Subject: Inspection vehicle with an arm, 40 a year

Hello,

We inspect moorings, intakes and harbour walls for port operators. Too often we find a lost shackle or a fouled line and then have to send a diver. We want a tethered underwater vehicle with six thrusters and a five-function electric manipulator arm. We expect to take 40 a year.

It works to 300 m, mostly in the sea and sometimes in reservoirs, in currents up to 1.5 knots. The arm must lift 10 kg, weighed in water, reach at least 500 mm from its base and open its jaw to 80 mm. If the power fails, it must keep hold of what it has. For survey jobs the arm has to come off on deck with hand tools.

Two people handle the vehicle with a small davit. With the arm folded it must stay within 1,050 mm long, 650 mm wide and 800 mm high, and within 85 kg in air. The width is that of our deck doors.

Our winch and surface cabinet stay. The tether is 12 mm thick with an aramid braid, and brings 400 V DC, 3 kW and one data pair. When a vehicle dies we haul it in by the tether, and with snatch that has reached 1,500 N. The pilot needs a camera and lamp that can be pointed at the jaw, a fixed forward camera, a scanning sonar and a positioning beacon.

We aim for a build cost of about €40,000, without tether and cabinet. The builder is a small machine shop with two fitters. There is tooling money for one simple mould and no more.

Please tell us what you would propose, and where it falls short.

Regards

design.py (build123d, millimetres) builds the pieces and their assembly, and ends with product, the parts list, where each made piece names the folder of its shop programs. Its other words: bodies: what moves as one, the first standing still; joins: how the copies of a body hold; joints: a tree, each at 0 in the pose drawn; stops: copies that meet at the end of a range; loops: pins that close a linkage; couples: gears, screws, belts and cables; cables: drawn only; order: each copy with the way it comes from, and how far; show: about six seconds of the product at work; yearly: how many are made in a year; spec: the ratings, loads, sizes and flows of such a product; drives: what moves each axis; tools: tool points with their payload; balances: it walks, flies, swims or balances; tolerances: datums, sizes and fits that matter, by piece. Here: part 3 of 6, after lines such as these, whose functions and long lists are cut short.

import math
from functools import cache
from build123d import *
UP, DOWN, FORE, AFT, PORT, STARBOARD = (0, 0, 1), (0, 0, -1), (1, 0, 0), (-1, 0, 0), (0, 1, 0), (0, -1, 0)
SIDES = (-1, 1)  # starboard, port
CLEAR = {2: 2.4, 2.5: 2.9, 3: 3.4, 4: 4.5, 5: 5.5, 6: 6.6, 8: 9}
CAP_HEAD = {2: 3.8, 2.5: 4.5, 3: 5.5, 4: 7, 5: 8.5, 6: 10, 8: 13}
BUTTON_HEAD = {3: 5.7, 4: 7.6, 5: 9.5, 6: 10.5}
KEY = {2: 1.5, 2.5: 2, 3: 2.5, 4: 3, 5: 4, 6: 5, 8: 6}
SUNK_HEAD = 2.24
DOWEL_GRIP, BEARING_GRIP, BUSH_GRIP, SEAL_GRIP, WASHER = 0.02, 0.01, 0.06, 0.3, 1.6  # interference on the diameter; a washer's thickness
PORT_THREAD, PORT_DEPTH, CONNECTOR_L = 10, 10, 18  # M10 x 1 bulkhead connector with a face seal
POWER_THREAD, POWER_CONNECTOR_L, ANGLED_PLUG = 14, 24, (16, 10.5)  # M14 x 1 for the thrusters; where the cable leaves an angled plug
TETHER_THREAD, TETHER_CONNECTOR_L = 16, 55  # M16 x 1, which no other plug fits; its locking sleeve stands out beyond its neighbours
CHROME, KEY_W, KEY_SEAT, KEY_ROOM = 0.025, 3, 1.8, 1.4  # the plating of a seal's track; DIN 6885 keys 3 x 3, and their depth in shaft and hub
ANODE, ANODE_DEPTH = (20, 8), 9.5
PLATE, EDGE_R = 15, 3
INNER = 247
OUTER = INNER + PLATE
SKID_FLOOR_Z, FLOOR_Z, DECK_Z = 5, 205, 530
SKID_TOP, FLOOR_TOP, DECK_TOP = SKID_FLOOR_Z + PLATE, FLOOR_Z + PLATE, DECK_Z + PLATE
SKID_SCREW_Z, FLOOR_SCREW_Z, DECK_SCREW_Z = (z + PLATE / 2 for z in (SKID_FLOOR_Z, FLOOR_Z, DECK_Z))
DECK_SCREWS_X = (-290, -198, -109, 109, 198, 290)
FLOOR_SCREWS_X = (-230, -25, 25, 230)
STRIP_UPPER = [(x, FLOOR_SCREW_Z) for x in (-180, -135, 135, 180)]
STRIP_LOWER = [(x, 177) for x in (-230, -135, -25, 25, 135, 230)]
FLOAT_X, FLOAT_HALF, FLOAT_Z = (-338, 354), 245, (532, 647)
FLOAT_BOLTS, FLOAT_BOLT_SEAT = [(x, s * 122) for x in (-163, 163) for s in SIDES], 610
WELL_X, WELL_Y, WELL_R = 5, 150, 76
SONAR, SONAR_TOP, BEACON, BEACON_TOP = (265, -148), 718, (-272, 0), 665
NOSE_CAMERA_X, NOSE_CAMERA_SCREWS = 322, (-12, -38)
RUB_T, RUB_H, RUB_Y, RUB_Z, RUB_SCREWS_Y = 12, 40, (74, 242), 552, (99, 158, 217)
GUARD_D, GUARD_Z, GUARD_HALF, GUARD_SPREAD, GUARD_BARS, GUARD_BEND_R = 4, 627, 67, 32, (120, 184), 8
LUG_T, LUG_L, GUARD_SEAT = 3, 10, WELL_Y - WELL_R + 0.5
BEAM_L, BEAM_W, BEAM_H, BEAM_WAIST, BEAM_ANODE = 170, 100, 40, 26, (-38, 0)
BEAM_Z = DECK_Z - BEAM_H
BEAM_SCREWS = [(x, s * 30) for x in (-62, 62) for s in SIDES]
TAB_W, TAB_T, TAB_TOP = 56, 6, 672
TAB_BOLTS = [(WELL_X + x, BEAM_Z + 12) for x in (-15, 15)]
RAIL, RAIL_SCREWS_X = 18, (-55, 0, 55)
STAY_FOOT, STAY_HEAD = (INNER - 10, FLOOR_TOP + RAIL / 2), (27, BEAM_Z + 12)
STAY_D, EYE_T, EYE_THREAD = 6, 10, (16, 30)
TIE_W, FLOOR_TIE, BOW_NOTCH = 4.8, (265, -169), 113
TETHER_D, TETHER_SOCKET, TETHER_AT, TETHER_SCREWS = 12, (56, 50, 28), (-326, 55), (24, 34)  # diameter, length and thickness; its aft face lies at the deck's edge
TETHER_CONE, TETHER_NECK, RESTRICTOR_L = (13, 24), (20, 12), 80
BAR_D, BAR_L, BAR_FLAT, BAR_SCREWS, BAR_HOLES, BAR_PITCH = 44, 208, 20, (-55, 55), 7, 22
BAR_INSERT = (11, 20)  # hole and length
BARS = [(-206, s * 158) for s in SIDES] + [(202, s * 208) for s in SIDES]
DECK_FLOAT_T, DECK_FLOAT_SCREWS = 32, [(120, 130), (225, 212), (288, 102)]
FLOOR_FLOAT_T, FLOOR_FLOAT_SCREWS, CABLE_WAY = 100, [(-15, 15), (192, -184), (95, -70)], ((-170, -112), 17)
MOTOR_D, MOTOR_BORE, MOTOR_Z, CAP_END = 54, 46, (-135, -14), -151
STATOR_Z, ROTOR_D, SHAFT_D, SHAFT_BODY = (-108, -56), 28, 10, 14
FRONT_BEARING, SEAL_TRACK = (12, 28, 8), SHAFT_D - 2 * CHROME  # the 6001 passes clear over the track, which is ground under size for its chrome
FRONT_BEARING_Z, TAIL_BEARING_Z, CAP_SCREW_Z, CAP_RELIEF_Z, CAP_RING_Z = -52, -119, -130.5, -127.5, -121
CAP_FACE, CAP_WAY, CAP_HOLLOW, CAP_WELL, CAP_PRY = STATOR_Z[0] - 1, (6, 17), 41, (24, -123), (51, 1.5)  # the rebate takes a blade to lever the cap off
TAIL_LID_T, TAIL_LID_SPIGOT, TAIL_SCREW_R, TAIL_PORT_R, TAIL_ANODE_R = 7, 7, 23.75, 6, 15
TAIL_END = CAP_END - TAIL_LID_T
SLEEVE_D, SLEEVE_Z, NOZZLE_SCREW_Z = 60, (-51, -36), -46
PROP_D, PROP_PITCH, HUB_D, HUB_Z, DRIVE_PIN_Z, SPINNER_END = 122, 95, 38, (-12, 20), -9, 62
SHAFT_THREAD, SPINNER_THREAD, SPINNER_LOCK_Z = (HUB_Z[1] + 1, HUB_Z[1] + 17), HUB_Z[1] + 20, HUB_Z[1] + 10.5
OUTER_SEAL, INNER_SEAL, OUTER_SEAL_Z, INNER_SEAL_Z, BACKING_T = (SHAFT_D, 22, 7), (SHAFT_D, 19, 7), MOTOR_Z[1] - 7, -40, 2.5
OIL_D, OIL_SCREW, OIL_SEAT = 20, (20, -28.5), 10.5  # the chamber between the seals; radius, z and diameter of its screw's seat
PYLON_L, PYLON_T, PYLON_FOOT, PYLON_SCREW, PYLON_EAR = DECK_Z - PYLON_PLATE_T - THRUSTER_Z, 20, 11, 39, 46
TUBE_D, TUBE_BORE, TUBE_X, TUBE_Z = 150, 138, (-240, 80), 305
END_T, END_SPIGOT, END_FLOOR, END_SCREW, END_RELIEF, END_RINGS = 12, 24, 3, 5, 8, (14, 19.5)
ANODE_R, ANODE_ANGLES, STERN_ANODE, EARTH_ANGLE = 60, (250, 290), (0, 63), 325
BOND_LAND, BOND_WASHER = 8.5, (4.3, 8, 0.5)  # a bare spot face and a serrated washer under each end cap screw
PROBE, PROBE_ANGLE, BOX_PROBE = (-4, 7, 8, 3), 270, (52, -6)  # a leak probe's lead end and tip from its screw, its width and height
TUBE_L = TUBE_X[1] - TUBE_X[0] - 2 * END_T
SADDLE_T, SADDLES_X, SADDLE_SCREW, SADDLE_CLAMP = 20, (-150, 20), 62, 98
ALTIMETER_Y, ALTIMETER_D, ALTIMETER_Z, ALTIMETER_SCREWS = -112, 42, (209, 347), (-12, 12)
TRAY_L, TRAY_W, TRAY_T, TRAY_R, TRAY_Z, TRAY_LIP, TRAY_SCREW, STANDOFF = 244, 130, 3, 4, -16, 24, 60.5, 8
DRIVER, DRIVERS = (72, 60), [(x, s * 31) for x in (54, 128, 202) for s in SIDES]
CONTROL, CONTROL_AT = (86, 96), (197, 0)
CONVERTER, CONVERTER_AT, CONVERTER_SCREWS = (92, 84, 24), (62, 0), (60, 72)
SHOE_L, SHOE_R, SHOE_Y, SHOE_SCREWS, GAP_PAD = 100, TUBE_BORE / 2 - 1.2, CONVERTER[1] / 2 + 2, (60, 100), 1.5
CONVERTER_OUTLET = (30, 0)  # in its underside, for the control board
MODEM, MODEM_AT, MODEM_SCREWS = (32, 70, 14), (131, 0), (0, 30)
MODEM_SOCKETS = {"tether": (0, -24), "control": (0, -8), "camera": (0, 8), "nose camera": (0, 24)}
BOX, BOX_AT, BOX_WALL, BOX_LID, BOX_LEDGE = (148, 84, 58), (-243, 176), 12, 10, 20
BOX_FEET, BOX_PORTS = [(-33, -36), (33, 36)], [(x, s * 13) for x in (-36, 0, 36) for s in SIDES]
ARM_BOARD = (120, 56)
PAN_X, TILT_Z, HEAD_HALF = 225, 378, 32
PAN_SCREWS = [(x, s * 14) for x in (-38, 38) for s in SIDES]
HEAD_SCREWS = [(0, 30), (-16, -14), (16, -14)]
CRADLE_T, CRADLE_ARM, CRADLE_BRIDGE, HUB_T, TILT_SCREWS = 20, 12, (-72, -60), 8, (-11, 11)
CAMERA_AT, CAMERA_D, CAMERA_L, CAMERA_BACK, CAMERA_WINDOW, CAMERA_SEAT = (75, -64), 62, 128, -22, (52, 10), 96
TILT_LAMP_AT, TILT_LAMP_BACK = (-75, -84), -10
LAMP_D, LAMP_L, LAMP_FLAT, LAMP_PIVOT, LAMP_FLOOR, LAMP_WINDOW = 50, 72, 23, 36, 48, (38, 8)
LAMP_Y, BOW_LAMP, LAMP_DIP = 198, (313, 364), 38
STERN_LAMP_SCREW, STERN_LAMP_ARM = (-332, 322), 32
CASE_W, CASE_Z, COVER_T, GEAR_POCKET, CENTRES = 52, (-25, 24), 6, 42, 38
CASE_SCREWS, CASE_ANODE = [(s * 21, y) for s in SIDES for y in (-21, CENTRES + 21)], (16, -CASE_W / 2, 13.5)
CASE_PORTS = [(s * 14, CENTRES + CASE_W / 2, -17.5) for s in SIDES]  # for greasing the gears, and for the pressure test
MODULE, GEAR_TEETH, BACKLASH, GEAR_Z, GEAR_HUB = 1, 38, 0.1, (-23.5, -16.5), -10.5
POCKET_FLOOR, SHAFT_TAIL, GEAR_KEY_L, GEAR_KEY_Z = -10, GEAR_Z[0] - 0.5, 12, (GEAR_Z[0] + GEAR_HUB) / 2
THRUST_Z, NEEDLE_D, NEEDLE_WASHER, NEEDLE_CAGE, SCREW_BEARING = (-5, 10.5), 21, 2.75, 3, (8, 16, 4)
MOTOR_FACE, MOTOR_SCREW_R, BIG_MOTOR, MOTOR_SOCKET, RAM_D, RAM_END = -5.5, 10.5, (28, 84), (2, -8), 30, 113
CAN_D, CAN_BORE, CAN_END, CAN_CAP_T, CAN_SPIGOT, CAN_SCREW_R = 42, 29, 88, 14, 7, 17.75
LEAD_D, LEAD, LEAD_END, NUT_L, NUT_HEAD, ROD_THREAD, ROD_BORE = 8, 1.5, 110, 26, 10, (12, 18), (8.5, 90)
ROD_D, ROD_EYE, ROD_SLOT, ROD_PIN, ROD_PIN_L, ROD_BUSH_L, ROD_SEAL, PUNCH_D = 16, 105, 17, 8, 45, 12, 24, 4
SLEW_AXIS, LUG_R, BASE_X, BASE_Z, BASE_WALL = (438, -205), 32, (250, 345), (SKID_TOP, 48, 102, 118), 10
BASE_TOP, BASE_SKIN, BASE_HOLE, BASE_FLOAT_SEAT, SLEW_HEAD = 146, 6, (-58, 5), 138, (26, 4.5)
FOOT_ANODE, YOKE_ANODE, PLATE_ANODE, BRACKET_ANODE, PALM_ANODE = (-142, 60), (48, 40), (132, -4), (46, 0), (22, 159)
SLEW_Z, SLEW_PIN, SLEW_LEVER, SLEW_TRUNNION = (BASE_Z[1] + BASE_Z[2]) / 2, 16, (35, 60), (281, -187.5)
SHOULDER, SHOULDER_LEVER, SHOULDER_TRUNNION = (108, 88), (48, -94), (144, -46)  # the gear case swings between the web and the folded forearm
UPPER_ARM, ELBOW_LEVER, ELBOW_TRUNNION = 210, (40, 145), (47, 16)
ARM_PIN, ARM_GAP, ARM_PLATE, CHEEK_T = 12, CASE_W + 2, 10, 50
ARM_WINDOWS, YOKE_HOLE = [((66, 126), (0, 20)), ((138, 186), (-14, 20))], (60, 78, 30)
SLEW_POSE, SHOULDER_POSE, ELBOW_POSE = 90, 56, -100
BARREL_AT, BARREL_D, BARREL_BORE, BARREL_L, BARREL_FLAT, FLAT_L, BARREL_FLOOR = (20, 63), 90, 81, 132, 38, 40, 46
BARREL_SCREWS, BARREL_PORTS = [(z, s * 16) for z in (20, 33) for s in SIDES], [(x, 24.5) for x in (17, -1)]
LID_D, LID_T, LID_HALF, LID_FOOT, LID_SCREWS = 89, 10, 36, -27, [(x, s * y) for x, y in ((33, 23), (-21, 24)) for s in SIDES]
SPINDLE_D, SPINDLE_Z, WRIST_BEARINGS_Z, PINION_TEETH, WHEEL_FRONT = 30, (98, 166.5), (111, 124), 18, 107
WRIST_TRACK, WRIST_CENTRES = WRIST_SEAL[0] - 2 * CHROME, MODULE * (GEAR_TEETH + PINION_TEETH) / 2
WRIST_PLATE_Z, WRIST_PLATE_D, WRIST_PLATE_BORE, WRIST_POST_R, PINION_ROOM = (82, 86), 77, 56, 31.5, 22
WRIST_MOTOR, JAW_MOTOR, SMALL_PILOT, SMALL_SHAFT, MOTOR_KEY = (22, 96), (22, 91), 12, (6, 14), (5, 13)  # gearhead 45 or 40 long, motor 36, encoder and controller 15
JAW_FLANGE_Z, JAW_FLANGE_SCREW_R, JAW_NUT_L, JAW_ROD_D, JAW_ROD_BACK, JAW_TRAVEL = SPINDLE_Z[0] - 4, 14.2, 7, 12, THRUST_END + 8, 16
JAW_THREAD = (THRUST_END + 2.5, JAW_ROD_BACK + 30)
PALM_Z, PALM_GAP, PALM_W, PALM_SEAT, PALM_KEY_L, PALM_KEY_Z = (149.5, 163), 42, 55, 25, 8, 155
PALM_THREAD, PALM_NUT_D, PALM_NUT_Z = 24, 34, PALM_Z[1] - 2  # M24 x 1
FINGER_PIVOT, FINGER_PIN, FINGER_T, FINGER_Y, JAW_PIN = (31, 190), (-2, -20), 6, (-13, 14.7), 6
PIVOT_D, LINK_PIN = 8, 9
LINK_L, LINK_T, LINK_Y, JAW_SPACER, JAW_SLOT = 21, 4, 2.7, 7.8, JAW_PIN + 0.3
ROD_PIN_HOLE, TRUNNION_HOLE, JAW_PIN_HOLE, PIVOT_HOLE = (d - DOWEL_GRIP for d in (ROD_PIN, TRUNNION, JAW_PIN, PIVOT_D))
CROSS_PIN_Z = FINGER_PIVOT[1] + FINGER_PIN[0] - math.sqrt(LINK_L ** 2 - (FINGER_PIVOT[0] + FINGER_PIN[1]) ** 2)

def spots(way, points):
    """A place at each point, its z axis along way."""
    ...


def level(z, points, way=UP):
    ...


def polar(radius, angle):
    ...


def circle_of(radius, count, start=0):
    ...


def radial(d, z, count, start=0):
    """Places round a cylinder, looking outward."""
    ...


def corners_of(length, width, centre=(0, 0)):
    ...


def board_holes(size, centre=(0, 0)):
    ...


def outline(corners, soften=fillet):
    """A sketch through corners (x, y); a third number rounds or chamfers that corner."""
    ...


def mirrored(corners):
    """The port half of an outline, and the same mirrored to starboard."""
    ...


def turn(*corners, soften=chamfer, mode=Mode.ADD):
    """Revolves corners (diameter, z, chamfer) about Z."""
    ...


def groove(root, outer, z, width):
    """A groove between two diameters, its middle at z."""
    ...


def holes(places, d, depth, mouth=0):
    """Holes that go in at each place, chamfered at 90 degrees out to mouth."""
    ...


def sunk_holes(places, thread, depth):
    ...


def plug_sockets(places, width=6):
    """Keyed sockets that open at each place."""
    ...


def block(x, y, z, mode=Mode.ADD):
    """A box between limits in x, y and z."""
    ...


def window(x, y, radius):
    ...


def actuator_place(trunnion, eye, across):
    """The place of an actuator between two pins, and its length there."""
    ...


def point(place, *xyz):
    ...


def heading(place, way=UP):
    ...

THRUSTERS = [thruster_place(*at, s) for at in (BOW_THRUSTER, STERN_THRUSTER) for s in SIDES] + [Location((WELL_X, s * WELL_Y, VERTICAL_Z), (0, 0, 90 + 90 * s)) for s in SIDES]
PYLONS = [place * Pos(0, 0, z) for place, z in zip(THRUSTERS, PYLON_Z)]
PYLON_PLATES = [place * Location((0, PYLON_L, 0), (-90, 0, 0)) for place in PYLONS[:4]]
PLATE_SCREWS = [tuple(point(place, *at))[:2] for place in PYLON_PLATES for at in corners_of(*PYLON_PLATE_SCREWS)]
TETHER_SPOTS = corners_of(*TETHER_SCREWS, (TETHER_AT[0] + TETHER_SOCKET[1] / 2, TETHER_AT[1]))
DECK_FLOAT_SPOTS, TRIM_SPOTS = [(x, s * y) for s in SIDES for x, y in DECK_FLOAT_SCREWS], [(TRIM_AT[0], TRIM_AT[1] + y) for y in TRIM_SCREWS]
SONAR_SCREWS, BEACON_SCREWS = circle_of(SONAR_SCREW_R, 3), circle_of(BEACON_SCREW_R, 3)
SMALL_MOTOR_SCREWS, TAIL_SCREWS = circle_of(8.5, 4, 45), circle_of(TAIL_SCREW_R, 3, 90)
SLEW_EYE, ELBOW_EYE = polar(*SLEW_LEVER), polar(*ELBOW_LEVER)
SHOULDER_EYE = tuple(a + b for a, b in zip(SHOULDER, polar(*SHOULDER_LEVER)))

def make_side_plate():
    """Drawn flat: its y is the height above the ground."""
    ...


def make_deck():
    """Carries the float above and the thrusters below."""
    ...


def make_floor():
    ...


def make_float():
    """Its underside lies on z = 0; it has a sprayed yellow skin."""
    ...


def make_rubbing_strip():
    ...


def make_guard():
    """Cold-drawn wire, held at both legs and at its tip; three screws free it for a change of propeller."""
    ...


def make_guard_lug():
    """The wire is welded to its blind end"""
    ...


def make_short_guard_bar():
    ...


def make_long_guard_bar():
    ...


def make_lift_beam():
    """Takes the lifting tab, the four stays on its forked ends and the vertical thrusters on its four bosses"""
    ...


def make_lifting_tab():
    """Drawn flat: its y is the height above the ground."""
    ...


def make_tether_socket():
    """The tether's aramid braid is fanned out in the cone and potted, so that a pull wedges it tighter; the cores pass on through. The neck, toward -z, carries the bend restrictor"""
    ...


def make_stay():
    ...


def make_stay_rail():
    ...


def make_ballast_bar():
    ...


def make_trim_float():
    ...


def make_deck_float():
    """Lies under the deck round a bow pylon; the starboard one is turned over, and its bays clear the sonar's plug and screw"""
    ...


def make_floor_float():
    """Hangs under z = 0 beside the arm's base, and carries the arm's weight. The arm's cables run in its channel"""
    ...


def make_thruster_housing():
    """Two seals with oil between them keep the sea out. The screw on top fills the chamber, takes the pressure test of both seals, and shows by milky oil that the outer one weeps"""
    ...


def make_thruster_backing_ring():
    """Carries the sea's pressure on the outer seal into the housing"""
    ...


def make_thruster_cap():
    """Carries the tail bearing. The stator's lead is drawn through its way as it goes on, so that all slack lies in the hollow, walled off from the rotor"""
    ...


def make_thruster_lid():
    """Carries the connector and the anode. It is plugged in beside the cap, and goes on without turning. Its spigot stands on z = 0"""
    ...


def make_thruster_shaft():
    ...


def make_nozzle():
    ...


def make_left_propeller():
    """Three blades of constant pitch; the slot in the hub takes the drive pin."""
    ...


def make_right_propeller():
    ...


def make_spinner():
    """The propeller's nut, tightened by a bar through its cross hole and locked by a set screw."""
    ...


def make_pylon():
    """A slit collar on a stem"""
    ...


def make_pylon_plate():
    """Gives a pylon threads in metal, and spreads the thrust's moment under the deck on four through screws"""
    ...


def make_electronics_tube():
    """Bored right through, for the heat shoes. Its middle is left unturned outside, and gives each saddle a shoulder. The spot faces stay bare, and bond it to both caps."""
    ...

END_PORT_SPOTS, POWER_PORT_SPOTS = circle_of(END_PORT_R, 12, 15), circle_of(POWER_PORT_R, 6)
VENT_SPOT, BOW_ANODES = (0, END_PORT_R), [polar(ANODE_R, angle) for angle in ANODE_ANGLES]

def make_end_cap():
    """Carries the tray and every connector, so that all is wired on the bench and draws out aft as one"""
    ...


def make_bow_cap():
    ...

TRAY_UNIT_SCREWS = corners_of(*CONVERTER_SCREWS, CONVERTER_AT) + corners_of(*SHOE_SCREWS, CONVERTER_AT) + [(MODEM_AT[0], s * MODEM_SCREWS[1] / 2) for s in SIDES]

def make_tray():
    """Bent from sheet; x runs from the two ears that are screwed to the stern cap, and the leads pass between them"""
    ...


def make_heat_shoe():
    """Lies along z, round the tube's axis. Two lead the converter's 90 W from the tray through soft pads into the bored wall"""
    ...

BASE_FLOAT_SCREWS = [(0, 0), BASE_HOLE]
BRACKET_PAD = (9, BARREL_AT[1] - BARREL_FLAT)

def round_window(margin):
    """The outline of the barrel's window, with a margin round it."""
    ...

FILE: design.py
@cache
def make_jaw_rod():
    end = CROSS_PIN_Z + 5.5
    with BuildPart() as part:
        turn((LEAD_D, JAW_ROD_BACK), (16, JAW_ROD_BACK, 0.3), (16, JAW_ROD_BACK + 3), (JAW_ROD_D, JAW_ROD_BACK + 3), (JAW_ROD_D, end, 1), (0, end), (0, JAW_THREAD[1] + 2), (LEAD_D, JAW_THREAD[1] + 2))
        for s in SIDES:
            block((-7, 7), (s * (LINK_Y - 0.2), s * 7), (CROSS_PIN_Z - 7, end), Mode.SUBTRACT)
        holes(spots(PORT, [(0, 7, CROSS_PIN_Z)]), JAW_PIN_HOLE, 14)
    return part.part


@cache
def make_palm():
    """The cross pin runs in the slots of its cheeks, and so keeps the jaw's rod from turning."""
    (back, floor), (x, z) = PALM_Z, FINGER_PIVOT
    with BuildPart() as part:
        extrude(Plane.XZ * outline([(-x - 13, back, 2), (x + 13, back, 2), (x + 8, z + 9, 9), (x - 12, z + 9, 8), (0, z + 3, 12), (12 - x, z + 9, 8), (-x - 8, z + 9, 9)]), PALM_W / 2, both=True)
        block((-50, 50), (-PALM_GAP / 2, PALM_GAP / 2), (floor, z + 20), Mode.SUBTRACT)
        holes(level(floor, [(0, 0)]), PALM_NUT_D + 1, floor - PALM_NUT_Z)
        holes(level(back, [(0, 0)], DOWN), PALM_SEAT, floor - back, PALM_SEAT + 0.6)
        block([s * (PALM_SEAT / 2 + KEY_ROOM) for s in SIDES], (-KEY_W / 2, KEY_W / 2), (back, floor), Mode.SUBTRACT)
        holes(spots(PORT, [(s * x, PALM_W / 2, z) for s in SIDES]), PIVOT_D + 2, PALM_W, PIVOT_D + 2.6)
        holes(spots(STARBOARD, [(PALM_ANODE[0], -PALM_W / 2, PALM_ANODE[1])]), 5, ANODE_DEPTH)
        with BuildSketch(Plane.XZ):
            with Locations((0, CROSS_PIN_Z + JAW_TRAVEL / 2)):
                SlotCenterToCenter(JAW_TRAVEL + 1, JAW_SLOT, rotation=90)
        extrude(amount=PALM_W, both=True, mode=Mode.SUBTRACT)
    return part.part


@cache
def make_palm_nut():
    """Draws the palm against the spindle's shoulder. A pin spanner tightens it, with threadlocker."""
    length = SPINDLE_Z[1] - PALM_NUT_Z
    with BuildPart() as part:
        turn((PALM_THREAD, 0), (PALM_NUT_D, 0, 0.3), (PALM_NUT_D, length, 0.3), (PALM_THREAD, length))
        holes(level(length, circle_of((PALM_THREAD + PALM_NUT_D) / 4, 4, 45)), 2.5, 3.5)
    return part.part


@cache
def make_finger():
    """Drawn flat about its pivot, pointing along x, its teeth toward -y."""
    with BuildPart() as part:
        extrude(outline([(-8, 8, 7), (-9.5, -27.5, 7), (5, -27.5, 5), (13, -21, 6), (34, -21, 6), (44, -30, 0.5), (49, -26.5, 1.6), (54, -31, 0.5), (59, -27.5, 1.6), (64, -32, 0.5), (69, -28.5, 1.6), (79, -37, 1.5), (85, -31, 2), (54, -9, 60), (14, 8, 25)]), FINGER_T)
        holes(level(FINGER_T, [(0, 0)]), PIVOT_HOLE, FINGER_T, PIVOT_D + 0.6)
        holes(level(FINGER_T, [FINGER_PIN]), JAW_PIN_HOLE, FINGER_T)
    return part.part


@cache
def make_finger_pin():
    """Its shoulders set the two plates of a finger apart, and its collar guides the link."""
    (near, far), collar = FINGER_Y, LINK_Y + LINK_T + 0.1
    with BuildPart() as part:
        turn((0, near), (JAW_PIN, near, 0.5), (JAW_PIN, near + FINGER_T), (LINK_PIN, near + FINGER_T, 0.3), (LINK_PIN, collar), (11, collar), (11, far, 0.3), (JAW_PIN, far), (JAW_PIN, far + FINGER_T, 0.5), (0, far + FINGER_T))
    return part.part


@cache
def make_jaw_link():
    """The small eye takes the cross pin, the large one the finger pin."""
    eyes = [(-LINK_L / 2, JAW_PIN), (LINK_L / 2, LINK_PIN)]
    with BuildPart() as part:
        with BuildSketch():
            SlotCenterToCenter(LINK_L, JAW_PIN + 5.5)
            with Locations((LINK_L / 2, 0)):
                Circle((LINK_PIN + 5.5) / 2)
        extrude(amount=LINK_T)
        for x, pin in eyes:
            holes(level(LINK_T, [(x, 0)]), pin + 0.05, LINK_T)
    return part.part


@cache
def make_jaw_spacer():
    with BuildPart() as part:
        turn((PIVOT_D + 0.2, 0), (12, 0, 0.3), (12, JAW_SPACER, 0.3), (PIVOT_D + 0.2, JAW_SPACER))
    return part.part


# ---------------------------------------------------------------- Bought parts

@cache
def screw(head, d, length):
    """ISO 4762 cap, ISO 7380 button, ISO 10642 sunk or ISO 4026 set screw."""
    tip = [(0, -length), (0.8 * d, -length), (d, 0.1 * d - length)]
    top, key = {"cap": (d, KEY[d]), "button": (0.55 * d, 0.8 * KEY[d]), "sunk": (0, 0.8 * KEY[d]), "set": (0, d / 2)}[head]
    with BuildPart() as part:
        if head == "cap":
            turn(*tip, (d, 0), (CAP_HEAD[d], 0), (CAP_HEAD[d], top, 0.1 * d), (0, top))
        elif head == "button":
            turn(*tip, (d, 0), (BUTTON_HEAD[d], 0), (BUTTON_HEAD[d], 0.15 * top), (0.8 * BUTTON_HEAD[d], 0.7 * top), (0.5 * BUTTON_HEAD[d], top), (0, top))
        elif head == "sunk":
            turn(*tip, (d, (1 - SUNK_HEAD) * d / 2), (SUNK_HEAD * d, 0), (0, 0))
        else:
            turn(*tip, (d, 0), (0, 0))
        with BuildSketch(Plane.XY.offset(top)):
            RegularPolygon(key / 2, 6, major_radius=False)
        extrude(amount=-0.4 * d, mode=Mode.SUBTRACT)
    return part.part


@cache
def nut(d, flats, height):
    with BuildPart() as part:
        with BuildSketch():
            RegularPolygon(flats / 2, 6, major_radius=False)
            Circle(d / 2, mode=Mode.SUBTRACT)
        extrude(amount=height)
    return part.part


@cache
def ring(bore, outer, length):
    """A washer, spacer, insert, plain bush or disc, standing on z = 0."""
    with BuildPart() as part:
        turn((bore, 0), (outer, 0), (outer, length), (bore, length))
    return part.part


@cache
def lip_seal(shaft, seat, width):
    """Its lip looks toward the sea, at +z; lip and rim are drawn into the shaft and the seat."""
    wall = (seat - shaft) / 2
    with BuildPart() as part:
        turn((shaft + 0.4, 0), (seat - 0.6, 0), (seat + SEAL_GRIP, 0.8), (seat + SEAL_GRIP, width), (seat - 0.5 * wall, width), (seat - 0.6 * wall, 0.4 * width), (shaft + 0.7 * wall, 0.4 * width),
             (shaft + 0.6 * wall, width), (shaft + 0.4, width), (shaft - SEAL_GRIP, width - 1))
    return part.part


@cache
def circlip(bore, outer, thickness):
    with BuildPart() as part:
        add(ring(bore, outer, thickness))
        block((0, outer), (-bore / 8, bore / 8), (0, thickness), Mode.SUBTRACT)
    return part.part


@cache
def dowel(d, length):
    with BuildPart() as part:
        turn((0, 0), (d, 0, 0.1 * d), (d, length, 0.1 * d), (0, length))
    return part.part


@cache
def flanged_bush(d, length, flange):
    """Its flange stands on z = 0."""
    with BuildPart() as part:
        turn((d + 0.04, -length), (d + 2 + BUSH_GRIP, -length, 0.3), (d + 2 + BUSH_GRIP, 0), (flange, 0), (flange, 0.9), (d + 0.04, 0.9))
    return part.part


@cache
def inner_ring(bore, outer, width):
    return ring(bore, bore + 0.32 * (outer - bore), width)


@cache
def outer_ring(bore, outer, width):
    """With the balls and shields."""
    race, rim = bore + 0.32 * (outer - bore) + 0.06, outer - 0.3 * (outer - bore)
    with BuildPart() as part:
        turn((race, 0.3), (rim, 0.3), (rim, 0), (outer, 0), (outer, width), (rim, width), (rim, width - 0.3), (race, width - 0.3))
    return part.part


@cache
def o_ring(bore, cord):
    with BuildPart() as part:
        Torus((bore + cord) / 2, cord / 2)
    return part.part


@cache
def laid_o_ring(length, width, radius, cord):
    """An O-ring as it lies in a groove with rounded corners."""
    with BuildPart() as part:
        with BuildLine() as path:
            FilletPolyline(*[(a * length / 2, b * width / 2) for a, b in ((-1, -1), (1, -1), (1, 1), (-1, 1))], radius=radius, close=True)
        with BuildSketch(Plane((0, -width / 2, 0), z_dir=FORE)):
            Circle(cord / 2)
        sweep(path=path.line)
    return part.part


@cache
def window_o_ring():
    """As it lies round the window of the forearm's barrel."""
    path = round_window(2.15).wire()
    with BuildPart() as part:
        with BuildSketch(Plane(path @ 0, z_dir=path % 0)):
            Circle(0.75)
        sweep(path=path)
    return part.part


@cache
def connector(thread=PORT_THREAD, length=CONNECTOR_L, flats=14):
    """A bulkhead connector with its moulded plug, seated on z = 0."""
    with BuildPart() as part:
        with BuildSketch():
            RegularPolygon(flats / 2, 6, major_radius=False)
        extrude(amount=5)
        turn((0, -6), (thread, -6, 0.6), (thread, 0), (flats - 1, 0), (flats - 1, length - 6), (thread - 1, length), (0, length))
    return part.part


def power_connector():
    return connector(POWER_THREAD, POWER_CONNECTOR_L, 19)


def tether_connector():
    return connector(TETHER_THREAD, TETHER_CONNECTOR_L, 22)


@cache
def thruster_connector():
    """Its thread passes right through the lid, and ends in a socket for the stator's plug."""
    reach = TAIL_LID_T + TAIL_LID_SPIGOT
    with BuildPart() as part:
        add(power_connector())
        turn((0, -reach), (POWER_THREAD, -reach, 0.6), (POWER_THREAD, 0), (0, 0))
        plug_sockets([Pos(0, 0, -reach) * OVER], 10)
    return part.part


@cache
def angled_connector():
    """Its plug leads the cable off along x."""
    reach, height = ANGLED_PLUG
    with BuildPart() as part:
        add(connector(length=height + 6.5))
        with Locations((reach / 2, 0, height)):
            Cylinder(4.5, reach, rotation=(0, 90, 0))
    return part.part


@cache
def zinc_anode():
    with BuildPart() as part:
        turn((0, 0), (ANODE[0], 0), (*ANODE, 1), (0, ANODE[1]))
        sunk_holes(level(ANODE[1], [(0, 0)]), 5, ANODE[1])
    return part.part


@cache
def gap_pad():
    """As it lies on a heat shoe, drawn into the tube's bore."""
    with BuildPart() as part:
        with BuildSketch():
            Circle(SHOE_R + GAP_PAD)
            Circle(SHOE_R, mode=Mode.SUBTRACT)
            with Locations((SHOE_Y, TRAY_Z - 1)):
                Rectangle(SHOE_R, CONVERTER[2] - 2, align=(Align.MIN, Align.MAX), mode=Mode.INTERSECT)
        extrude(amount=SHOE_L / 2, both=True)
    return part.part


@cache
def tether_potting():
    with BuildPart() as part:
        turn((TETHER_D, 0), (TETHER_CONE[0], 0), (TETHER_CONE[1], TETHER_SOCKET[1]), (TETHER_D, TETHER_SOCKET[1]))
    return part.part


@cache
def bend_restrictor():
    """Bonded to the socket's neck and to the tether's jacket."""
    neck, reach = TETHER_NECK
    with BuildPart() as part:
        turn((neck + 0.1, 0), (TETHER_SOCKET[2] - 1, 0), (TETHER_SOCKET[2] - 1, -reach - 4), (TETHER_D + 3, -RESTRICTOR_L), (TETHER_D, -RESTRICTOR_L), (TETHER_D, -reach), (neck + 0.1, -reach))
    return part.part


@cache
def leak_probe():
    """Its sponge tip lies toward +x, and its two-core lead leaves the other end."""
    back, tip, width, height = PROBE
    with BuildPart() as part:
        extrude(outline(window((back, tip), (-width / 2, width / 2), 2)), height)
        holes(level(height, [(0, 0)]), CLEAR[3], height)
    return part.part


@cache
def port_plug():
    """With a groove for its O-ring under the head."""
    with BuildPart() as part:
        with BuildSketch():
            RegularPolygon(9, 6, major_radius=False)
        extrude(amount=7)
        turn((0, -6), (PORT_THREAD, -6, 0.6), (PORT_THREAD, 0), (0, 0))
        groove(11, 15.2, 0, 2.3)
    return part.part


@cache
def ring_terminal():
    """M4, its barrel toward -x."""
    with BuildPart() as part:
        add(ring(4.3, 8, 0.8))
        block((-7, -3), (-1.5, 1.5), (0, 0.8))
        block((-12, -7), (-1.5, 1.5), (0, 3))
    return part.part


def cable_tie(corners):
    """As it lies round a piece and its cables."""
    with BuildPart() as part:
        with BuildSketch():
            add(outline(corners))
            offset(amount=1)
            add(outline(corners), mode=Mode.SUBTRACT)
        extrude(amount=TIE_W / 2, both=True)
    return part.part


@cache
def pan_tie():
    x, y = HEAD_HALF, HEAD_HALF - 2
    return cable_tie(mirrored([(x, y - 2), (x - 2, y), (2 - x, y), (-x, y - 2), (-x - 5.6, 13.5)]))


@cache
def floor_tie():
    hole, edge, cables = FLOOR_TIE[1] + 0.5, -BOW_NOTCH, FLOOR_Z - 11.6
    return cable_tie([(hole, cables), (edge, cables), (edge, FLOOR_TOP), (hole, FLOOR_TOP)])


@cache
def yoke_tie():
    half, low, top = CASE_W / 2, YOKE_HOLE[1] + YOKE_HOLE[2] / 2 - 0.2, SLEW_Z + CASE_W / 2
    return cable_tie([(-half, low), (half, low), (half + 12, top + 8), (half + 12, top + 14), (half + 4, top + 18), (half, top + 17), (half - 4, top), (-half, top)])


@cache
def stay_eye():
    """A rod end on the z axis, its shank along x."""
    with BuildPart() as part:
        Cylinder(8, EYE_T)
        with Locations((EYE_THREAD[1] / 2, 0, 0)):
            Cylinder(4.8, EYE_THREAD[1], rotation=(0, 90, 0))
        holes(level(EYE_T / 2, [(0, 0)]), 6.2, EYE_T)
        holes(spots(FORE, [(EYE_THREAD[1], 0, 0)]), STAY_D, EYE_THREAD[1] - EYE_THREAD[0] + 2)
    return part.part


@cache
def hex_spacer(height):
    """M3, its stud below z = 0."""
    with BuildPart() as part:
        with BuildSketch():
            RegularPolygon(2.75, 6, major_radius=False)
        extrude(amount=height)
        turn((0, -3), (3, -3, 0.3), (3, 0), (0, 0))
        holes(level(height, [(0, 0)]), 3, height - 1.5)
    return part.part


@cache
def gearmotor(d, length, pilot, shaft, thread, screws, socket):
    """The case; its face lies on z = 0, its shaft comes out toward +z, and its socket lies in its back."""
    with BuildPart() as part:
        turn((0, -length), (d, -length, 0.5), (d, 0), (pilot, 0), (pilot, 1), (shaft + 0.1, 1), (shaft + 0.1, -10), (0, -10))
        holes(level(0, screws), thread, 2.5 * thread)
        plug_sockets([Pos(*socket, -length) * OVER])
    return part.part


@cache
def keyed_shaft(d, length, key, key_z):
    """A gearmotor's, with its square key."""
    with BuildPart() as part:
        turn((0, -9.9), (d, -9.9), (d, length, 0.4), (0, length))
        block((0, d / 2 + 0.4 * key), (-key / 2, key / 2), key_z)
    return part.part


def big_shaft():
    return keyed_shaft(LEAD_D, MOTOR_FACE - SHAFT_TAIL, KEY_W, tuple(MOTOR_FACE - GEAR_KEY_Z + s * GEAR_KEY_L / 2 for s in SIDES))


def small_shaft():
    return keyed_shaft(*SMALL_SHAFT, 2, MOTOR_KEY)


def small_motor(size):
    return gearmotor(*size, SMALL_PILOT, SMALL_SHAFT[0], 2, tuple(SMALL_MOTOR_SCREWS), (0, 0))


@cache
def parallel_key(length):
    with BuildPart() as part:
        with BuildSketch(Plane.YZ):
            SlotOverall(length, KEY_W, rotation=90)
        extrude(amount=KEY_W)
    return part.part

@cache
def sonar():
    top = SONAR_TOP - DECK_TOP
    with BuildPart() as part:
        turn((0, -28), (13, -28), (13, 0), (96, 0, 1), (96, top - 62, 3.5), (88, top - 62), (88, top, 1.5), (80, top, 1.5), (80, top - 5), (56, top + 2, 60), (24, top + 6, 60), (0, top + 6.5), soften=fillet)
        groove(94, 98, top - 72, 1.5)
        holes(level(0, SONAR_SCREWS, DOWN), 5, 12)
    return part.part


@cache
def beacon():
    """Six bars guard its transducer."""
    top = BEACON_TOP - DECK_TOP
    with BuildPart() as part:
        turn((0, -28), (13, -28), (13, 0), (66, 0, 1), (66, top, 2), (0, top), soften=fillet)
        groove(56, 70, top - 18, 26)
        with Locations((0, 0, top - 18)), PolarLocations(30.5, 6):
            Cylinder(2, 26)
        holes(level(0, BEACON_SCREWS, DOWN), 5, 12)
    return part.part


@cache
def altimeter():
    """Looks down; the flat on -x lies on the saddle."""
    low, high = (z - TUBE_Z for z in ALTIMETER_Z)
    with BuildPart() as part:
        turn((0, low), (ALTIMETER_D, low, 3), (ALTIMETER_D, high, 3), (12, high), (12, high + 12), (0, high + 12))
        block((-30, 1 - ALTIMETER_D / 2), (-20, 20), (-24, 24), Mode.SUBTRACT)
        holes(spots(AFT, [(1 - ALTIMETER_D / 2, 0, z) for z in ALTIMETER_SCREWS]), 5, 12)
    return part.part


@cache
def nose_camera():
    """Looks along x from the origin, and stands on z = 0."""
    with BuildPart() as part:
        block((-48, -4), (-12, 12), (0, 8))
        with Locations((-25, 0, 19)):
            Cylinder(17, 50, rotation=(0, 90, 0))
        holes(spots(FORE, [(0, 0, 19)]), 24, 2)
        holes(level(0, [(x, 0) for x in NOSE_CAMERA_SCREWS], DOWN), 4, 9)
    return part.part


@cache
def pan_base():
    """Hangs under z = 0."""
    with BuildPart() as part:
        turn((0, 0), (94, 0), (94, -6, 1), (60, -6), (60, -44, 1), (24.06, -44), (24.06, -24), (0, -24))
        holes(level(0, PAN_SCREWS), CLEAR[5], 6)
    return part.part


@cache
def pan_body():
    """Its origin lies on the tilt axis."""
    top, half = DECK_Z - TILT_Z - 44.1, HEAD_HALF - 2
    with BuildPart() as part:
        extrude(Plane.XZ * outline([(-HEAD_HALF, -HEAD_HALF, 14), (HEAD_HALF, -HEAD_HALF, 14), (HEAD_HALF, top, 3), (-HEAD_HALF, top, 3)]), half, both=True)
        chamfer([edge for face in part.faces().filter_by(Plane.XZ) for edge in face.edges()], 2)
        turn((0, top), (24, top), (24, top + 20), (0, top + 20))
        holes(spots(STARBOARD, [(0, -half, 0)]), 36.06, 24)
        with Locations(*spots(PORT, [(0, half, 0)])):
            Cone(25, 23, 3, align=(Align.CENTER, Align.CENTER, Align.MIN))
        holes(spots(FORE, [(HEAD_HALF, *at) for at in HEAD_SCREWS]), 3, 7)
    return part.part


@cache
def tilt_output():
    with BuildPart() as part:
        turn((0, -25.9), (36, -25.9), (36, -1.9), (42, -1.9), (42, 0), (0, 0))
        holes(level(0, [(0, y) for y in TILT_SCREWS]), 5, 14)
    return part.part


@cache
def camera_module():
    with BuildPart() as part:
        turn((0, -50), (34, -50), (34, 0), (48.6, 0), (48.6, 2), (30, 2), (30, 18, 1), (22, 18), (20, 16), (0, 17))
        holes(level(2, circle_of(21.5, 2)), CLEAR[2.5], 2)
    return part.part


@cache
def led_module():
    with BuildPart() as part:
        turn((0, 0), (32, 0), (32, 2), (15, 2), (18, 10), (16, 10), (12, 3), (0, 3))
        holes(level(2, circle_of(12.5, 2, 90)), CLEAR[3], 2)
    return part.part


@cache
def converter():
    """Hangs under z = 0, with a row of sockets in its aft end and one in its underside."""
    length, width, height = CONVERTER
    with BuildPart() as part:
        Box(*CONVERTER, align=(Align.CENTER, Align.CENTER, Align.MAX))
        holes(level(0, corners_of(*CONVERTER_SCREWS)), 3, 7)
        plug_sockets([Plane((-length / 2, 0, -height / 2), x_dir=PORT, z_dir=AFT).location], width - 4)
        plug_sockets([Pos(*CONVERTER_OUTLET, -height) * OVER], 10.5)
    return part.part


@cache
def tether_modem():
    """Hangs under z = 0."""
    with BuildPart() as part:
        Box(*MODEM, align=(Align.CENTER, Align.CENTER, Align.MAX))
        holes(level(0, [(0, s * MODEM_SCREWS[1] / 2) for s in SIDES]), 3, 7)
        plug_sockets([Pos(*at, -MODEM[2]) * OVER for at in MODEM_SOCKETS.values()], 12)
    return part.part


# ---------------------------------------------------------------- Places

FLAT, OVER = Rot(90, 0, 0), Rot(180, 0, 0)  # stands a piece that is drawn flat on edge; turns one over


def within(units, places):
    return [unit * place for unit in units for place in places]


def along(units, *heights):
    return within(units, [Pos(0, 0, z) for z in heights])


def outboard(points, y=OUTER, sides=SIDES):
    """Places on the sides of the vehicle, looking out."""
    return [place for s in sides for place in spots((0, s, 0), [(x, s * y, z) for x, z in points])]


def either_side(y, *points):
    """Places on both sides of a link, looking out."""
    return [place for s in SIDES for place in spots((0, s, 0), [(x, s * y, z) for x, z in points])]


def stay_eyes(end, side):
    """The two eyes of a stay, their shanks toward each other."""
    foot, head = (Vector(end * (BEAM_L + EYE_T) / 2, side * y, z) for y, z in (STAY_FOOT, STAY_HEAD))
    return [Plane(a, x_dir=b - a, z_dir=(end, 0, 0)).location for a, b in ((foot, head), (head, foot))]


STAY_EYES = [eye for end in SIDES for side in SIDES for eye in stay_eyes(end, side)]
STAYS = [Plane((a.position + b.position) / 2, z_dir=b.position - a.position).location for a, b in zip(STAY_EYES[::2], STAY_EYES[1::2])]
BAR_PLACES = [Plane((x, y, FLOOR_TOP + BAR_FLAT), x_dir=UP, z_dir=FORE).location for x, y in BARS]
GUARDS = [Location((WELL_X, 0, GUARD_Z), (0, 0, 90 - 90 * s)) for s in SIDES]
GUARD_LUGS = within(GUARDS, [Plane((s * (GUARD_HALF - LUG_L), INNER, 0), x_dir=(s, 0, 0), z_dir=STARBOARD).location for s in SIDES] + [Plane((0, GUARD_SEAT, -LUG_L), x_dir=UP, z_dir=PORT).location])
RUB_HOLES = spots(FORE, [(FLOAT_X[1], s * y, RUB_Z) for s in SIDES for y in RUB_SCREWS_Y])

ACROSS = lambda x, z: Plane((x, 0, z), x_dir=PORT, z_dir=FORE).location
TETHER = Pos(0, TETHER_AT[1]) * ACROSS(TETHER_AT[0], DECK_Z - TETHER_SOCKET[2] / 2)
TUBE = ACROSS(TUBE_X[0] + END_T, TUBE_Z)
CAPS = [TUBE, TUBE * Location((0, 0, TUBE_L), (0, 180, 0))]
CAP_PORTS, POWER_PORTS = (within([TUBE], level(-END_T, points, DOWN)) for points in (END_PORT_SPOTS, POWER_PORT_SPOTS))
END_SCREWS = within(CAPS, radial(TUBE_D, END_SCREW, 4, 45))
VENT = within(CAPS[1:], level(-END_T, [VENT_SPOT], DOWN))[0]
SADDLES = [ACROSS(SADDLES_X[0], TUBE_Z), ACROSS(SADDLES_X[1], TUBE_Z) * Rot(0, 180, 0)]
ALTIMETER = Pos(SADDLES_X[0] + SADDLE_T / 2 + ALTIMETER_D / 2 - 1, ALTIMETER_Y, TUBE_Z)
TRAY = Pos(TUBE_X[0] + END_T + END_SPIGOT, 0, TUBE_Z + TRAY_Z)
SHOES = [ACROSS(TRAY.position.X + CONVERTER_AT[0], TUBE_Z) * Rot(0, angle, 0) for angle in (0, 180)]
EARTH = TUBE * Rot(0, 0, EARTH_ANGLE) * Pos(TRAY_SCREW, 0, END_SPIGOT)
ARM_BOX = Pos(*BOX_AT, SKID_TOP)
PROBES = [TUBE * Rot(0, 0, PROBE_ANGLE) * Pos(TRAY_SCREW, 0, END_SPIGOT), ARM_BOX * Location((*BOX_PROBE, BOX_LEDGE - 4), (0, 0, 180))]  # each where water gathers first
DRIVER_PLACES = [TRAY * Pos(*at, TRAY_T + STANDOFF) for at in DRIVERS]
CONTROL_PLACE = TRAY * Pos(*CONTROL_AT, -STANDOFF) * OVER
ARM_BOARD_PLACE = ARM_BOX * Pos(0, 0, BOX_LEDGE - 4 + STANDOFF)
BOARD_HOLES = [board * Pos(*hole) for boards, size in ((DRIVER_PLACES, DRIVER), ([CONTROL_PLACE], CONTROL), ([ARM_BOARD_PLACE], ARM_BOARD)) for board in boards for hole in board_holes(size)]
LID_PORTS = within([ARM_BOX], level(BOX[2] + BOX_LID, BOX_PORTS))

CRADLE = ACROSS(PAN_X, TILT_Z)
TILT_FACE = Plane((PAN_X, -HEAD_HALF, TILT_Z), x_dir=FORE, z_dir=STARBOARD).location
CAMERA = CRADLE * Pos(*CAMERA_AT, CAMERA_BACK)
STERN_LAMP_AT = (STERN_LAMP_SCREW[0] + STERN_LAMP_ARM, STERN_LAMP_SCREW[1])
LAMP_WAY = (polar(1, -LAMP_DIP)[0], 0, polar(1, -LAMP_DIP)[1])
LAMPS = [Plane((x, s * LAMP_Y, z), x_dir=(0, -s, 0), z_dir=way).location * Pos(0, 0, -LAMP_PIVOT) for (x, z), s, way in ((BOW_LAMP, -1, LAMP_WAY), (BOW_LAMP, 1, LAMP_WAY), (STERN_LAMP_AT, -1, AFT))]
LAMPS.append(CRADLE * Pos(*TILT_LAMP_AT, TILT_LAMP_BACK) * Rot(0, 0, 135))

BASE = Pos(*SLEW_AXIS)
YOKE = BASE * Rot(0, 0, SLEW_POSE)
UPPER = YOKE * Pos(SHOULDER[0], 0, SHOULDER[1]) * Rot(0, -SHOULDER_POSE, 0)
ELBOW = UPPER * Pos(UPPER_ARM, 0, 0) * Rot(0, -ELBOW_POSE, 0)
BARREL = ELBOW * Plane((BARREL_AT[0], 0, BARREL_AT[1]), x_dir=UP, z_dir=FORE).location
LEFT = heading(UPPER, PORT)
ROD_EYES = [point(YOKE, *SLEW_EYE, SLEW_Z), point(YOKE, SHOULDER_EYE[0], 0, SHOULDER_EYE[1]), point(ELBOW, ELBOW_EYE[0], 0, ELBOW_EYE[1])]
TRUNNIONS = [Vector(*SLEW_TRUNNION, SLEW_Z)] + [point(UPPER, x, 0, z) for x, z in (SHOULDER_TRUNNION, ELBOW_TRUNNION)]
ACTUATORS, REACHES = zip(*map(actuator_place, TRUNNIONS, ROD_EYES, (DOWN, LEFT, LEFT)))
RODS = [place * Pos(0, 0, reach - ROD_EYE) for place, reach in zip(ACTUATORS, REACHES)]
ACROSS_ROD = Location((0, 0, ROD_EYE), (0, 90, 0))
SCREW_AXES = within(ACTUATORS, [Rot(0, 0, 90)])
MOTOR_AXES = within(ACTUATORS, [Location((0, CENTRES, 0), (0, 0, 90 + 180 / GEAR_TEETH))])
TRUNNION_FACES = within(ACTUATORS, [Location((s * CASE_W / 2, 0, 0), (0, 90 * s, 0)) for s in SIDES])
NEEDLE_SEATS = within(ACTUATORS, [Pos(0, 0, THRUST_Z[0]), Pos(0, 0, THRUST_Z[1]) * OVER])  # each looks toward the screw's collar
CAN_ENDS = within(ACTUATORS, [Pos(0, CENTRES, CAN_END)])
PINION = BARREL * Location((WRIST_CENTRES, 0, 0), (0, 0, 180 / PINION_TEETH))
SMALL_MOTORS = within([BARREL], level(WRIST_PLATE_Z[0], [(WRIST_CENTRES, 0), (0, 0)]))
JAWS = within([BARREL * Rot(0, 0, angle) for angle in (0, 180)], [Plane((FINGER_PIVOT[0], 0, FINGER_PIVOT[1]), x_dir=UP, z_dir=PORT).location])
CROSS_PIN = (CROSS_PIN_Z - FINGER_PIVOT[1], -FINGER_PIVOT[0])
LINK = Plane((Vector(CROSS_PIN) + Vector(FINGER_PIN)) / 2 + Vector(0, 0, LINK_Y), x_dir=Vector(FINGER_PIN) - Vector(CROSS_PIN), z_dir=UP).location

RAIL_SEATS = level(FLOOR_Z, [(x, s * STAY_FOOT[0]) for s in SIDES for x in RAIL_SCREWS_X], DOWN)
BALLAST_SEATS = level(FLOOR_Z, [(x + dx, y) for x, y in BARS for dx in BAR_SCREWS], DOWN)
SADDLE_SEATS = level(FLOOR_Z, [(x, s * SADDLE_SCREW) for x in SADDLES_X for s in SIDES], DOWN)
CLAMP_SEATS = [within(SADDLES, spots((s, 0, 0), [(15 * s, SADDLE_CLAMP + 1, 0)])) for s in (1, -1)]
LAMP_SEATS = outboard([BOW_LAMP]) + outboard([STERN_LAMP_SCREW], OUTER, [-1])
FLOOR_FLOAT_SEATS = level(FLOOR_TOP, FLOOR_FLOAT_SCREWS)
STRIP_SEATS = outboard(STRIP_UPPER + STRIP_LOWER)
BASE_FLOAT_SEATS = within([BASE], level(BASE_FLOAT_SEAT, BASE_FLOAT_SCREWS))
ANODES = {  # by the piece that each is screwed to
    **{f"Thruster lid-{k + 1}": within([place], level(TAIL_END, [(0, -TAIL_ANODE_R)], DOWN)) for k, place in enumerate(THRUSTERS)},
    **{f"Gear case-{k + 1}": within([place], spots(STARBOARD, [CASE_ANODE])) for k, place in enumerate(ACTUATORS)},
    "End cap-1": within(CAPS[:1], level(-END_T, [STERN_ANODE], DOWN)), "Bow cap-1": within(CAPS[1:], level(-END_T, BOW_ANODES, DOWN)),
    "Lift beam-1": level(BEAM_Z, [BEAM_ANODE], DOWN), "Cradle-1": within([CRADLE], spots(STARBOARD, [(0, CRADLE_BRIDGE[0], 0)])),
    "Base foot-1": within([BASE], spots(PORT, [(*FOOT_ANODE, sum(BASE_Z[:2]) / 2)])), "Yoke-1": within([YOKE], spots(PORT, [(YOKE_ANODE[0], CASE_W / 2, YOKE_ANODE[1])])),
    "Arm plate-1": within([UPPER], spots(PORT, [(PLATE_ANODE[0], -ARM_GAP / 2, PLATE_ANODE[1])])), "Elbow bracket-1": within([ELBOW], level(BRACKET_PAD[0], [BRACKET_ANODE], DOWN)),
    "Palm-1": within([BARREL], spots(STARBOARD, [(PALM_ANODE[0], -PALM_W / 2, PALM_ANODE[1])]))}
ANODE_HOSTS, ANODE_PLACES = zip(*[(host, place) for host, places in ANODES.items() for place in places])

THRUSTER_PORTS = within(THRUSTERS, level(TAIL_END, [(0, TAIL_PORT_R)], DOWN))
OIL_SEATS = within(THRUSTERS, radial(2 * OIL_SCREW[0], OIL_SCREW[1], 1, 90))
GREASE_SEATS = within(ACTUATORS, spots(PORT, CASE_PORTS))
LAMP_PORTS = within(LAMPS + [CAMERA], [OVER])
ACTUATOR_PORTS = [place * Location((0, 0, CAN_CAP_T), (0, 0, angle)) for place, angle in zip(CAN_ENDS, (180, 0, 0))]
FOREARM_PORTS = within([BARREL], level(-LID_T, BARREL_PORTS, DOWN))
PORTS = dict(zip(("camera", "nose camera", "beacon", "pan and tilt", "sonar", "lamp 3", "lamp 0", "altimeter", "lamp 2", "depth", "skid", "lamp 1"), CAP_PORTS))
PORTS |= dict(zip(("thruster 5", "thruster 1", "thruster 0", "thruster 4", "thruster 2", "thruster 3"), POWER_PORTS), tether=TUBE * Pos(0, 0, -END_T) * OVER)
RIGHT_HANDED = (0, 3, 4)


if __name__ == "__main__":
    assembly = Compound(children=[
        Pos(0, 0, FLOOR_Z) * make_floor(),  # Floor-1
        Pos(0, 0, DECK_Z) * make_deck(),  # Deck-1
        *[Pos(0, y, 0) * FLAT * make_side_plate() for y in (-INNER, OUTER)],  # Side plate
        *[p * screw("button", 6, 35) for p in outboard([(x, DECK_SCREW_Z) for x in DECK_SCREWS_X])],  # Deck screw
        *[p * screw("button", 6, 30) for p in outboard([(x, FLOOR_SCREW_Z) for x in FLOOR_SCREWS_X])],  # Floor screw
        Pos(0, 0, DECK_TOP) * make_float(),  # Float-1
        *[p * ring(6.4, 18, WASHER) for p in level(FLOAT_BOLT_SEAT, FLOAT_BOLTS)],  # Float washer
        *[p * screw("cap", 6, 80) for p in level(FLOAT_BOLT_SEAT + WASHER, FLOAT_BOLTS)],  # Float bolt
        *[p * ring(5, 8.9, 16) for p in along(RUB_HOLES + GUARD_LUGS[2::3], -16)],  # Float insert
        *[Plane((FLOAT_X[1], s * sum(RUB_Y) / 2, RUB_Z), x_dir=(0, s, 0), z_dir=FORE).location * make_rubbing_strip() for s in SIDES],  # Rubbing strip
        *[p * screw("sunk", 5, 25) for p in along(RUB_HOLES, RUB_T)],  # Rubbing strip screw
        *[p * make_guard() for p in GUARDS],  # Guard
        *[p * Pos(0, GUARD_BARS[0], GUARD_D) * make_short_guard_bar() for p in GUARDS],  # Short guard bar
        *[p * Pos(0, GUARD_BARS[1], GUARD_D) * make_long_guard_bar() for p in GUARDS],  # Long guard bar
        *[p * make_guard_lug() for p in GUARD_LUGS],  # Guard lug
        *[p * screw("button", 5, 16) for p in along(GUARD_LUGS, LUG_T)],  # Guard screw
        Pos(0, 0, BEAM_Z) * make_lift_beam(),  # Lift beam-1
        *[p * ring(6.4, 12, WASHER) for p in level(BEAM_Z, BEAM_SCREWS, DOWN)],  # Beam washer
        *[p * screw("cap", 6, 55) for p in level(BEAM_Z - WASHER, BEAM_SCREWS, DOWN)],  # Beam screw
        Pos(WELL_X, TAB_T / 2, 0) * FLAT * make_lifting_tab(),  # Lifting tab-1
        *[p * screw("cap", 8, 45) for p in outboard(TAB_BOLTS, BEAM_WAIST, [-1])],  # Tab bolt
        TETHER * make_tether_socket(),  # Tether socket-1
        TETHER * tether_potting(),  # Tether potting-1
        TETHER * bend_restrictor(),  # Bend restrictor-1
        *[p * screw("sunk", 6, 55) for p in level(DECK_TOP, TETHER_SPOTS)],  # Tether socket screw
        *[p * nut(6, 10, 7) for p in level(DECK_Z - TETHER_SOCKET[2], TETHER_SPOTS, DOWN)],  # Tether socket nut
        *[Pos(0, s * STAY_FOOT[0], FLOOR_TOP) * make_stay_rail() for s in SIDES],  # Stay rail
        *[p * ring(6.4, 12, WASHER) for p in RAIL_SEATS + SADDLE_SEATS + BALLAST_SEATS + FLOOR_FLOAT_SEATS],  # Floor washer
        *[p * screw("button", 6, 30) for p in along(RAIL_SEATS, WASHER)],  # Rail screw
        *[p * make_stay() for p in STAYS],  # Stay
        *[p * stay_eye() for p in STAY_EYES],  # Stay eye
        *[p * screw("cap", 6, 20) for p in along(STAY_EYES, EYE_T / 2)],  # Stay screw
        *[p * make_ballast_bar() for p in BAR_PLACES[:2]],  # Ballast bar
        *[p * make_trim_float() for p in BAR_PLACES[2:]],  # Trim float
        Pos(0, 0, FLOOR_Z) * make_floor_float(),  # Floor float-1
        *[p * make_deck_float() for p in (Pos(0, 0, DECK_Z) * OVER, Pos(0, 0, DECK_Z - DECK_FLOAT_T))],  # Deck float
        *[p * ring(6, BAR_INSERT[0] - 0.1, BAR_INSERT[1]) for p in along(BALLAST_SEATS[4:] + FLOOR_FLOAT_SEATS + level(DECK_TOP, DECK_FLOAT_SPOTS), -PLATE - BAR_INSERT[1])],  # Trim float insert
        *[p * screw("sunk", 6, 30) for p in level(DECK_TOP, DECK_FLOAT_SPOTS)],  # Deck float screw
        *[p * screw("button", 6, 35) for p in along(BALLAST_SEATS + FLOOR_FLOAT_SEATS, WASHER)],  # Trim bar screw

        *[p * make_thruster_housing() for p in THRUSTERS],  # Thruster housing
        *[p * make_thruster_cap() for p in THRUSTERS],  # Thruster cap
        *[p * make_thruster_shaft() for p in THRUSTERS],  # Thruster shaft
        *[p * ring(ROTOR_D + 1, MOTOR_BORE - 0.04, STATOR_Z[1] - STATOR_Z[0]) for p in along(THRUSTERS, STATOR_Z[0])],  # Thruster stator
        *[p * ring(SHAFT_BODY + 0.04, ROTOR_D, STATOR_Z[1] - STATOR_Z[0]) for p in along(THRUSTERS, STATOR_Z[0])],  # Thruster rotor
        *[p * inner_ring(*FRONT_BEARING) for p in along(THRUSTERS, FRONT_BEARING_Z)],  # Front bearing inner ring
        *[p * outer_ring(*FRONT_BEARING) for p in along(THRUSTERS, FRONT_BEARING_Z)],  # Front bearing outer ring
        *[p * inner_ring(10, 22, 6) for p in along(THRUSTERS, TAIL_BEARING_Z)],  # Tail bearing inner ring
        *[p * outer_ring(10, 22, 6) for p in along(THRUSTERS, TAIL_BEARING_Z)],  # Tail bearing outer ring
        *[p * lip_seal(*OUTER_SEAL) for p in along(THRUSTERS, OUTER_SEAL_Z)],  # Thruster shaft seal
        *[p * make_thruster_backing_ring() for p in along(THRUSTERS, OUTER_SEAL_Z - BACKING_T)],  # Thruster backing ring
        *[p * lip_seal(*INNER_SEAL) for p in along(THRUSTERS, INNER_SEAL_Z)],  # Thruster inner seal
        *[p * ring(5.7, 10, 1) for p in OIL_SEATS],  # Oil screw washer
        *[p * screw("button", 5, 8) for p in along(OIL_SEATS, 1)],  # Oil screw
        *[p * o_ring(MOTOR_BORE - 3, 2) for p in along(THRUSTERS, CAP_RING_Z)],  # Thruster O-ring
        *[p * screw("button", 3, 10) for p in within(THRUSTERS, radial(MOTOR_D, CAP_SCREW_Z, 3, 30))],  # Thruster cap screw
        *[p * make_thruster_lid() for p in along(THRUSTERS, CAP_END)],  # Thruster lid
        *[p * o_ring(CAP_HOLLOW - 2.5, 1.5) for p in along(THRUSTERS, CAP_END + TAIL_LID_SPIGOT / 2)],  # Thruster lid O-ring
        *[p * screw("cap", 2.5, 12) for p in within(THRUSTERS, level(TAIL_END, TAIL_SCREWS, DOWN))],  # Thruster lid screw
        *[p * thruster_connector() for p in THRUSTER_PORTS],  # Thruster connector
        *[p * make_nozzle() for p in THRUSTERS],  # Nozzle
        *[p * screw("button", 4, 10) for p in within(THRUSTERS, radial(SLEEVE_D, NOZZLE_SCREW_Z, 3, 90))],  # Nozzle screw
        *[p * Location((-12, 0, DRIVE_PIN_Z), (0, 90, 0)) * dowel(3, 24) for p in THRUSTERS],  # Drive pin
        *[p * make_right_propeller() for k, p in enumerate(THRUSTERS) if k in RIGHT_HANDED],  # Right propeller
        *[p * make_left_propeller() for k, p in enumerate(THRUSTERS) if k not in RIGHT_HANDED],  # Left propeller
        *[p * make_spinner() for p in THRUSTERS],  # Spinner
        *[p * Location((0, 16, SPINNER_LOCK_Z), (-90, 0, 0)) * screw("set", 4, 12) for p in THRUSTERS],  # Spinner set screw
        *[p * make_pylon() for p in PYLONS],  # Pylon
        *[p * screw("cap", 4, 16) for p in within(PYLONS, spots(FORE, [(9, -40, 0)]))],  # Pylon clamp screw
        *[p * screw("cap", 6, 20) for p in within(PYLONS, spots(STARBOARD, [(s * PYLON_SCREW, PYLON_L - PYLON_FOOT, 0) for s in SIDES]))],  # Pylon screw
        *[p * make_pylon_plate() for p in PYLON_PLATES],  # Pylon plate
        *[p * screw("sunk", 6, 25) for p in level(DECK_TOP, PLATE_SCREWS)],  # Pylon plate screw

        TUBE * Rot(0, 0, 45) * make_electronics_tube(),  # Electronics tube-1
        CAPS[0] * make_end_cap(),  # End cap-1
        CAPS[1] * make_bow_cap(),  # Bow cap-1
        *[p * o_ring(TUBE_BORE - 4, 2.5) for p in along(CAPS, *END_RINGS)],  # End cap O-ring
        *[p * ring(*BOND_WASHER) for p in along(END_SCREWS, -BOND_WASHER[2])],  # Bonding washer
        *[p * screw("button", 4, 12) for p in END_SCREWS],  # End cap screw
        *[p * connector() for p in CAP_PORTS if p is not PORTS["depth"]],  # Housing connector
        *[p * power_connector() for p in POWER_PORTS],  # Power connector
        PORTS["tether"] * tether_connector(),  # Tether connector-1
        VENT * port_plug(),  # Vent plug-1
        PORTS["depth"] * port_plug(),  # Depth sensor-1
        *[p * o_ring(12, 1.5) for p in along([PORTS["depth"], VENT], 0.4)],  # Port O-ring
        *[p * zinc_anode() for p in ANODE_PLACES],  # Anode
        *[p * screw("sunk", 5, 16) for p in along(ANODE_PLACES, ANODE[1])],  # Anode screw
        TRAY * make_tray(),  # Tray-1
        *[p * screw("cap", 4, 10) for p in within([TRAY], spots(FORE, [(TRAY_T, s * TRAY_SCREW, -TRAY_Z) for s in SIDES]))],  # Tray screw
        EARTH * ring_terminal(),  # Earth tag-1
        EARTH * Pos(0, 0, 0.8) * screw("cap", 4, 8),  # Earth screw-1
        *[p * leak_probe() for p in PROBES],  # Leak probe
        *[p * screw("button", 3, 8) for p in along(PROBES, PROBE[3])],  # Leak probe screw
        *[p * make_heat_shoe() for p in SHOES],  # Heat shoe
        *[p * gap_pad() for p in SHOES],  # Gap pad
        TRAY * Pos(*CONVERTER_AT) * converter(),  # Converter-1
        TRAY * Pos(*MODEM_AT) * tether_modem(),  # Tether modem-1
        *[p * screw("cap", 3, 8) for p in within([TRAY], level(TRAY_T, TRAY_UNIT_SCREWS))],  # Module screw
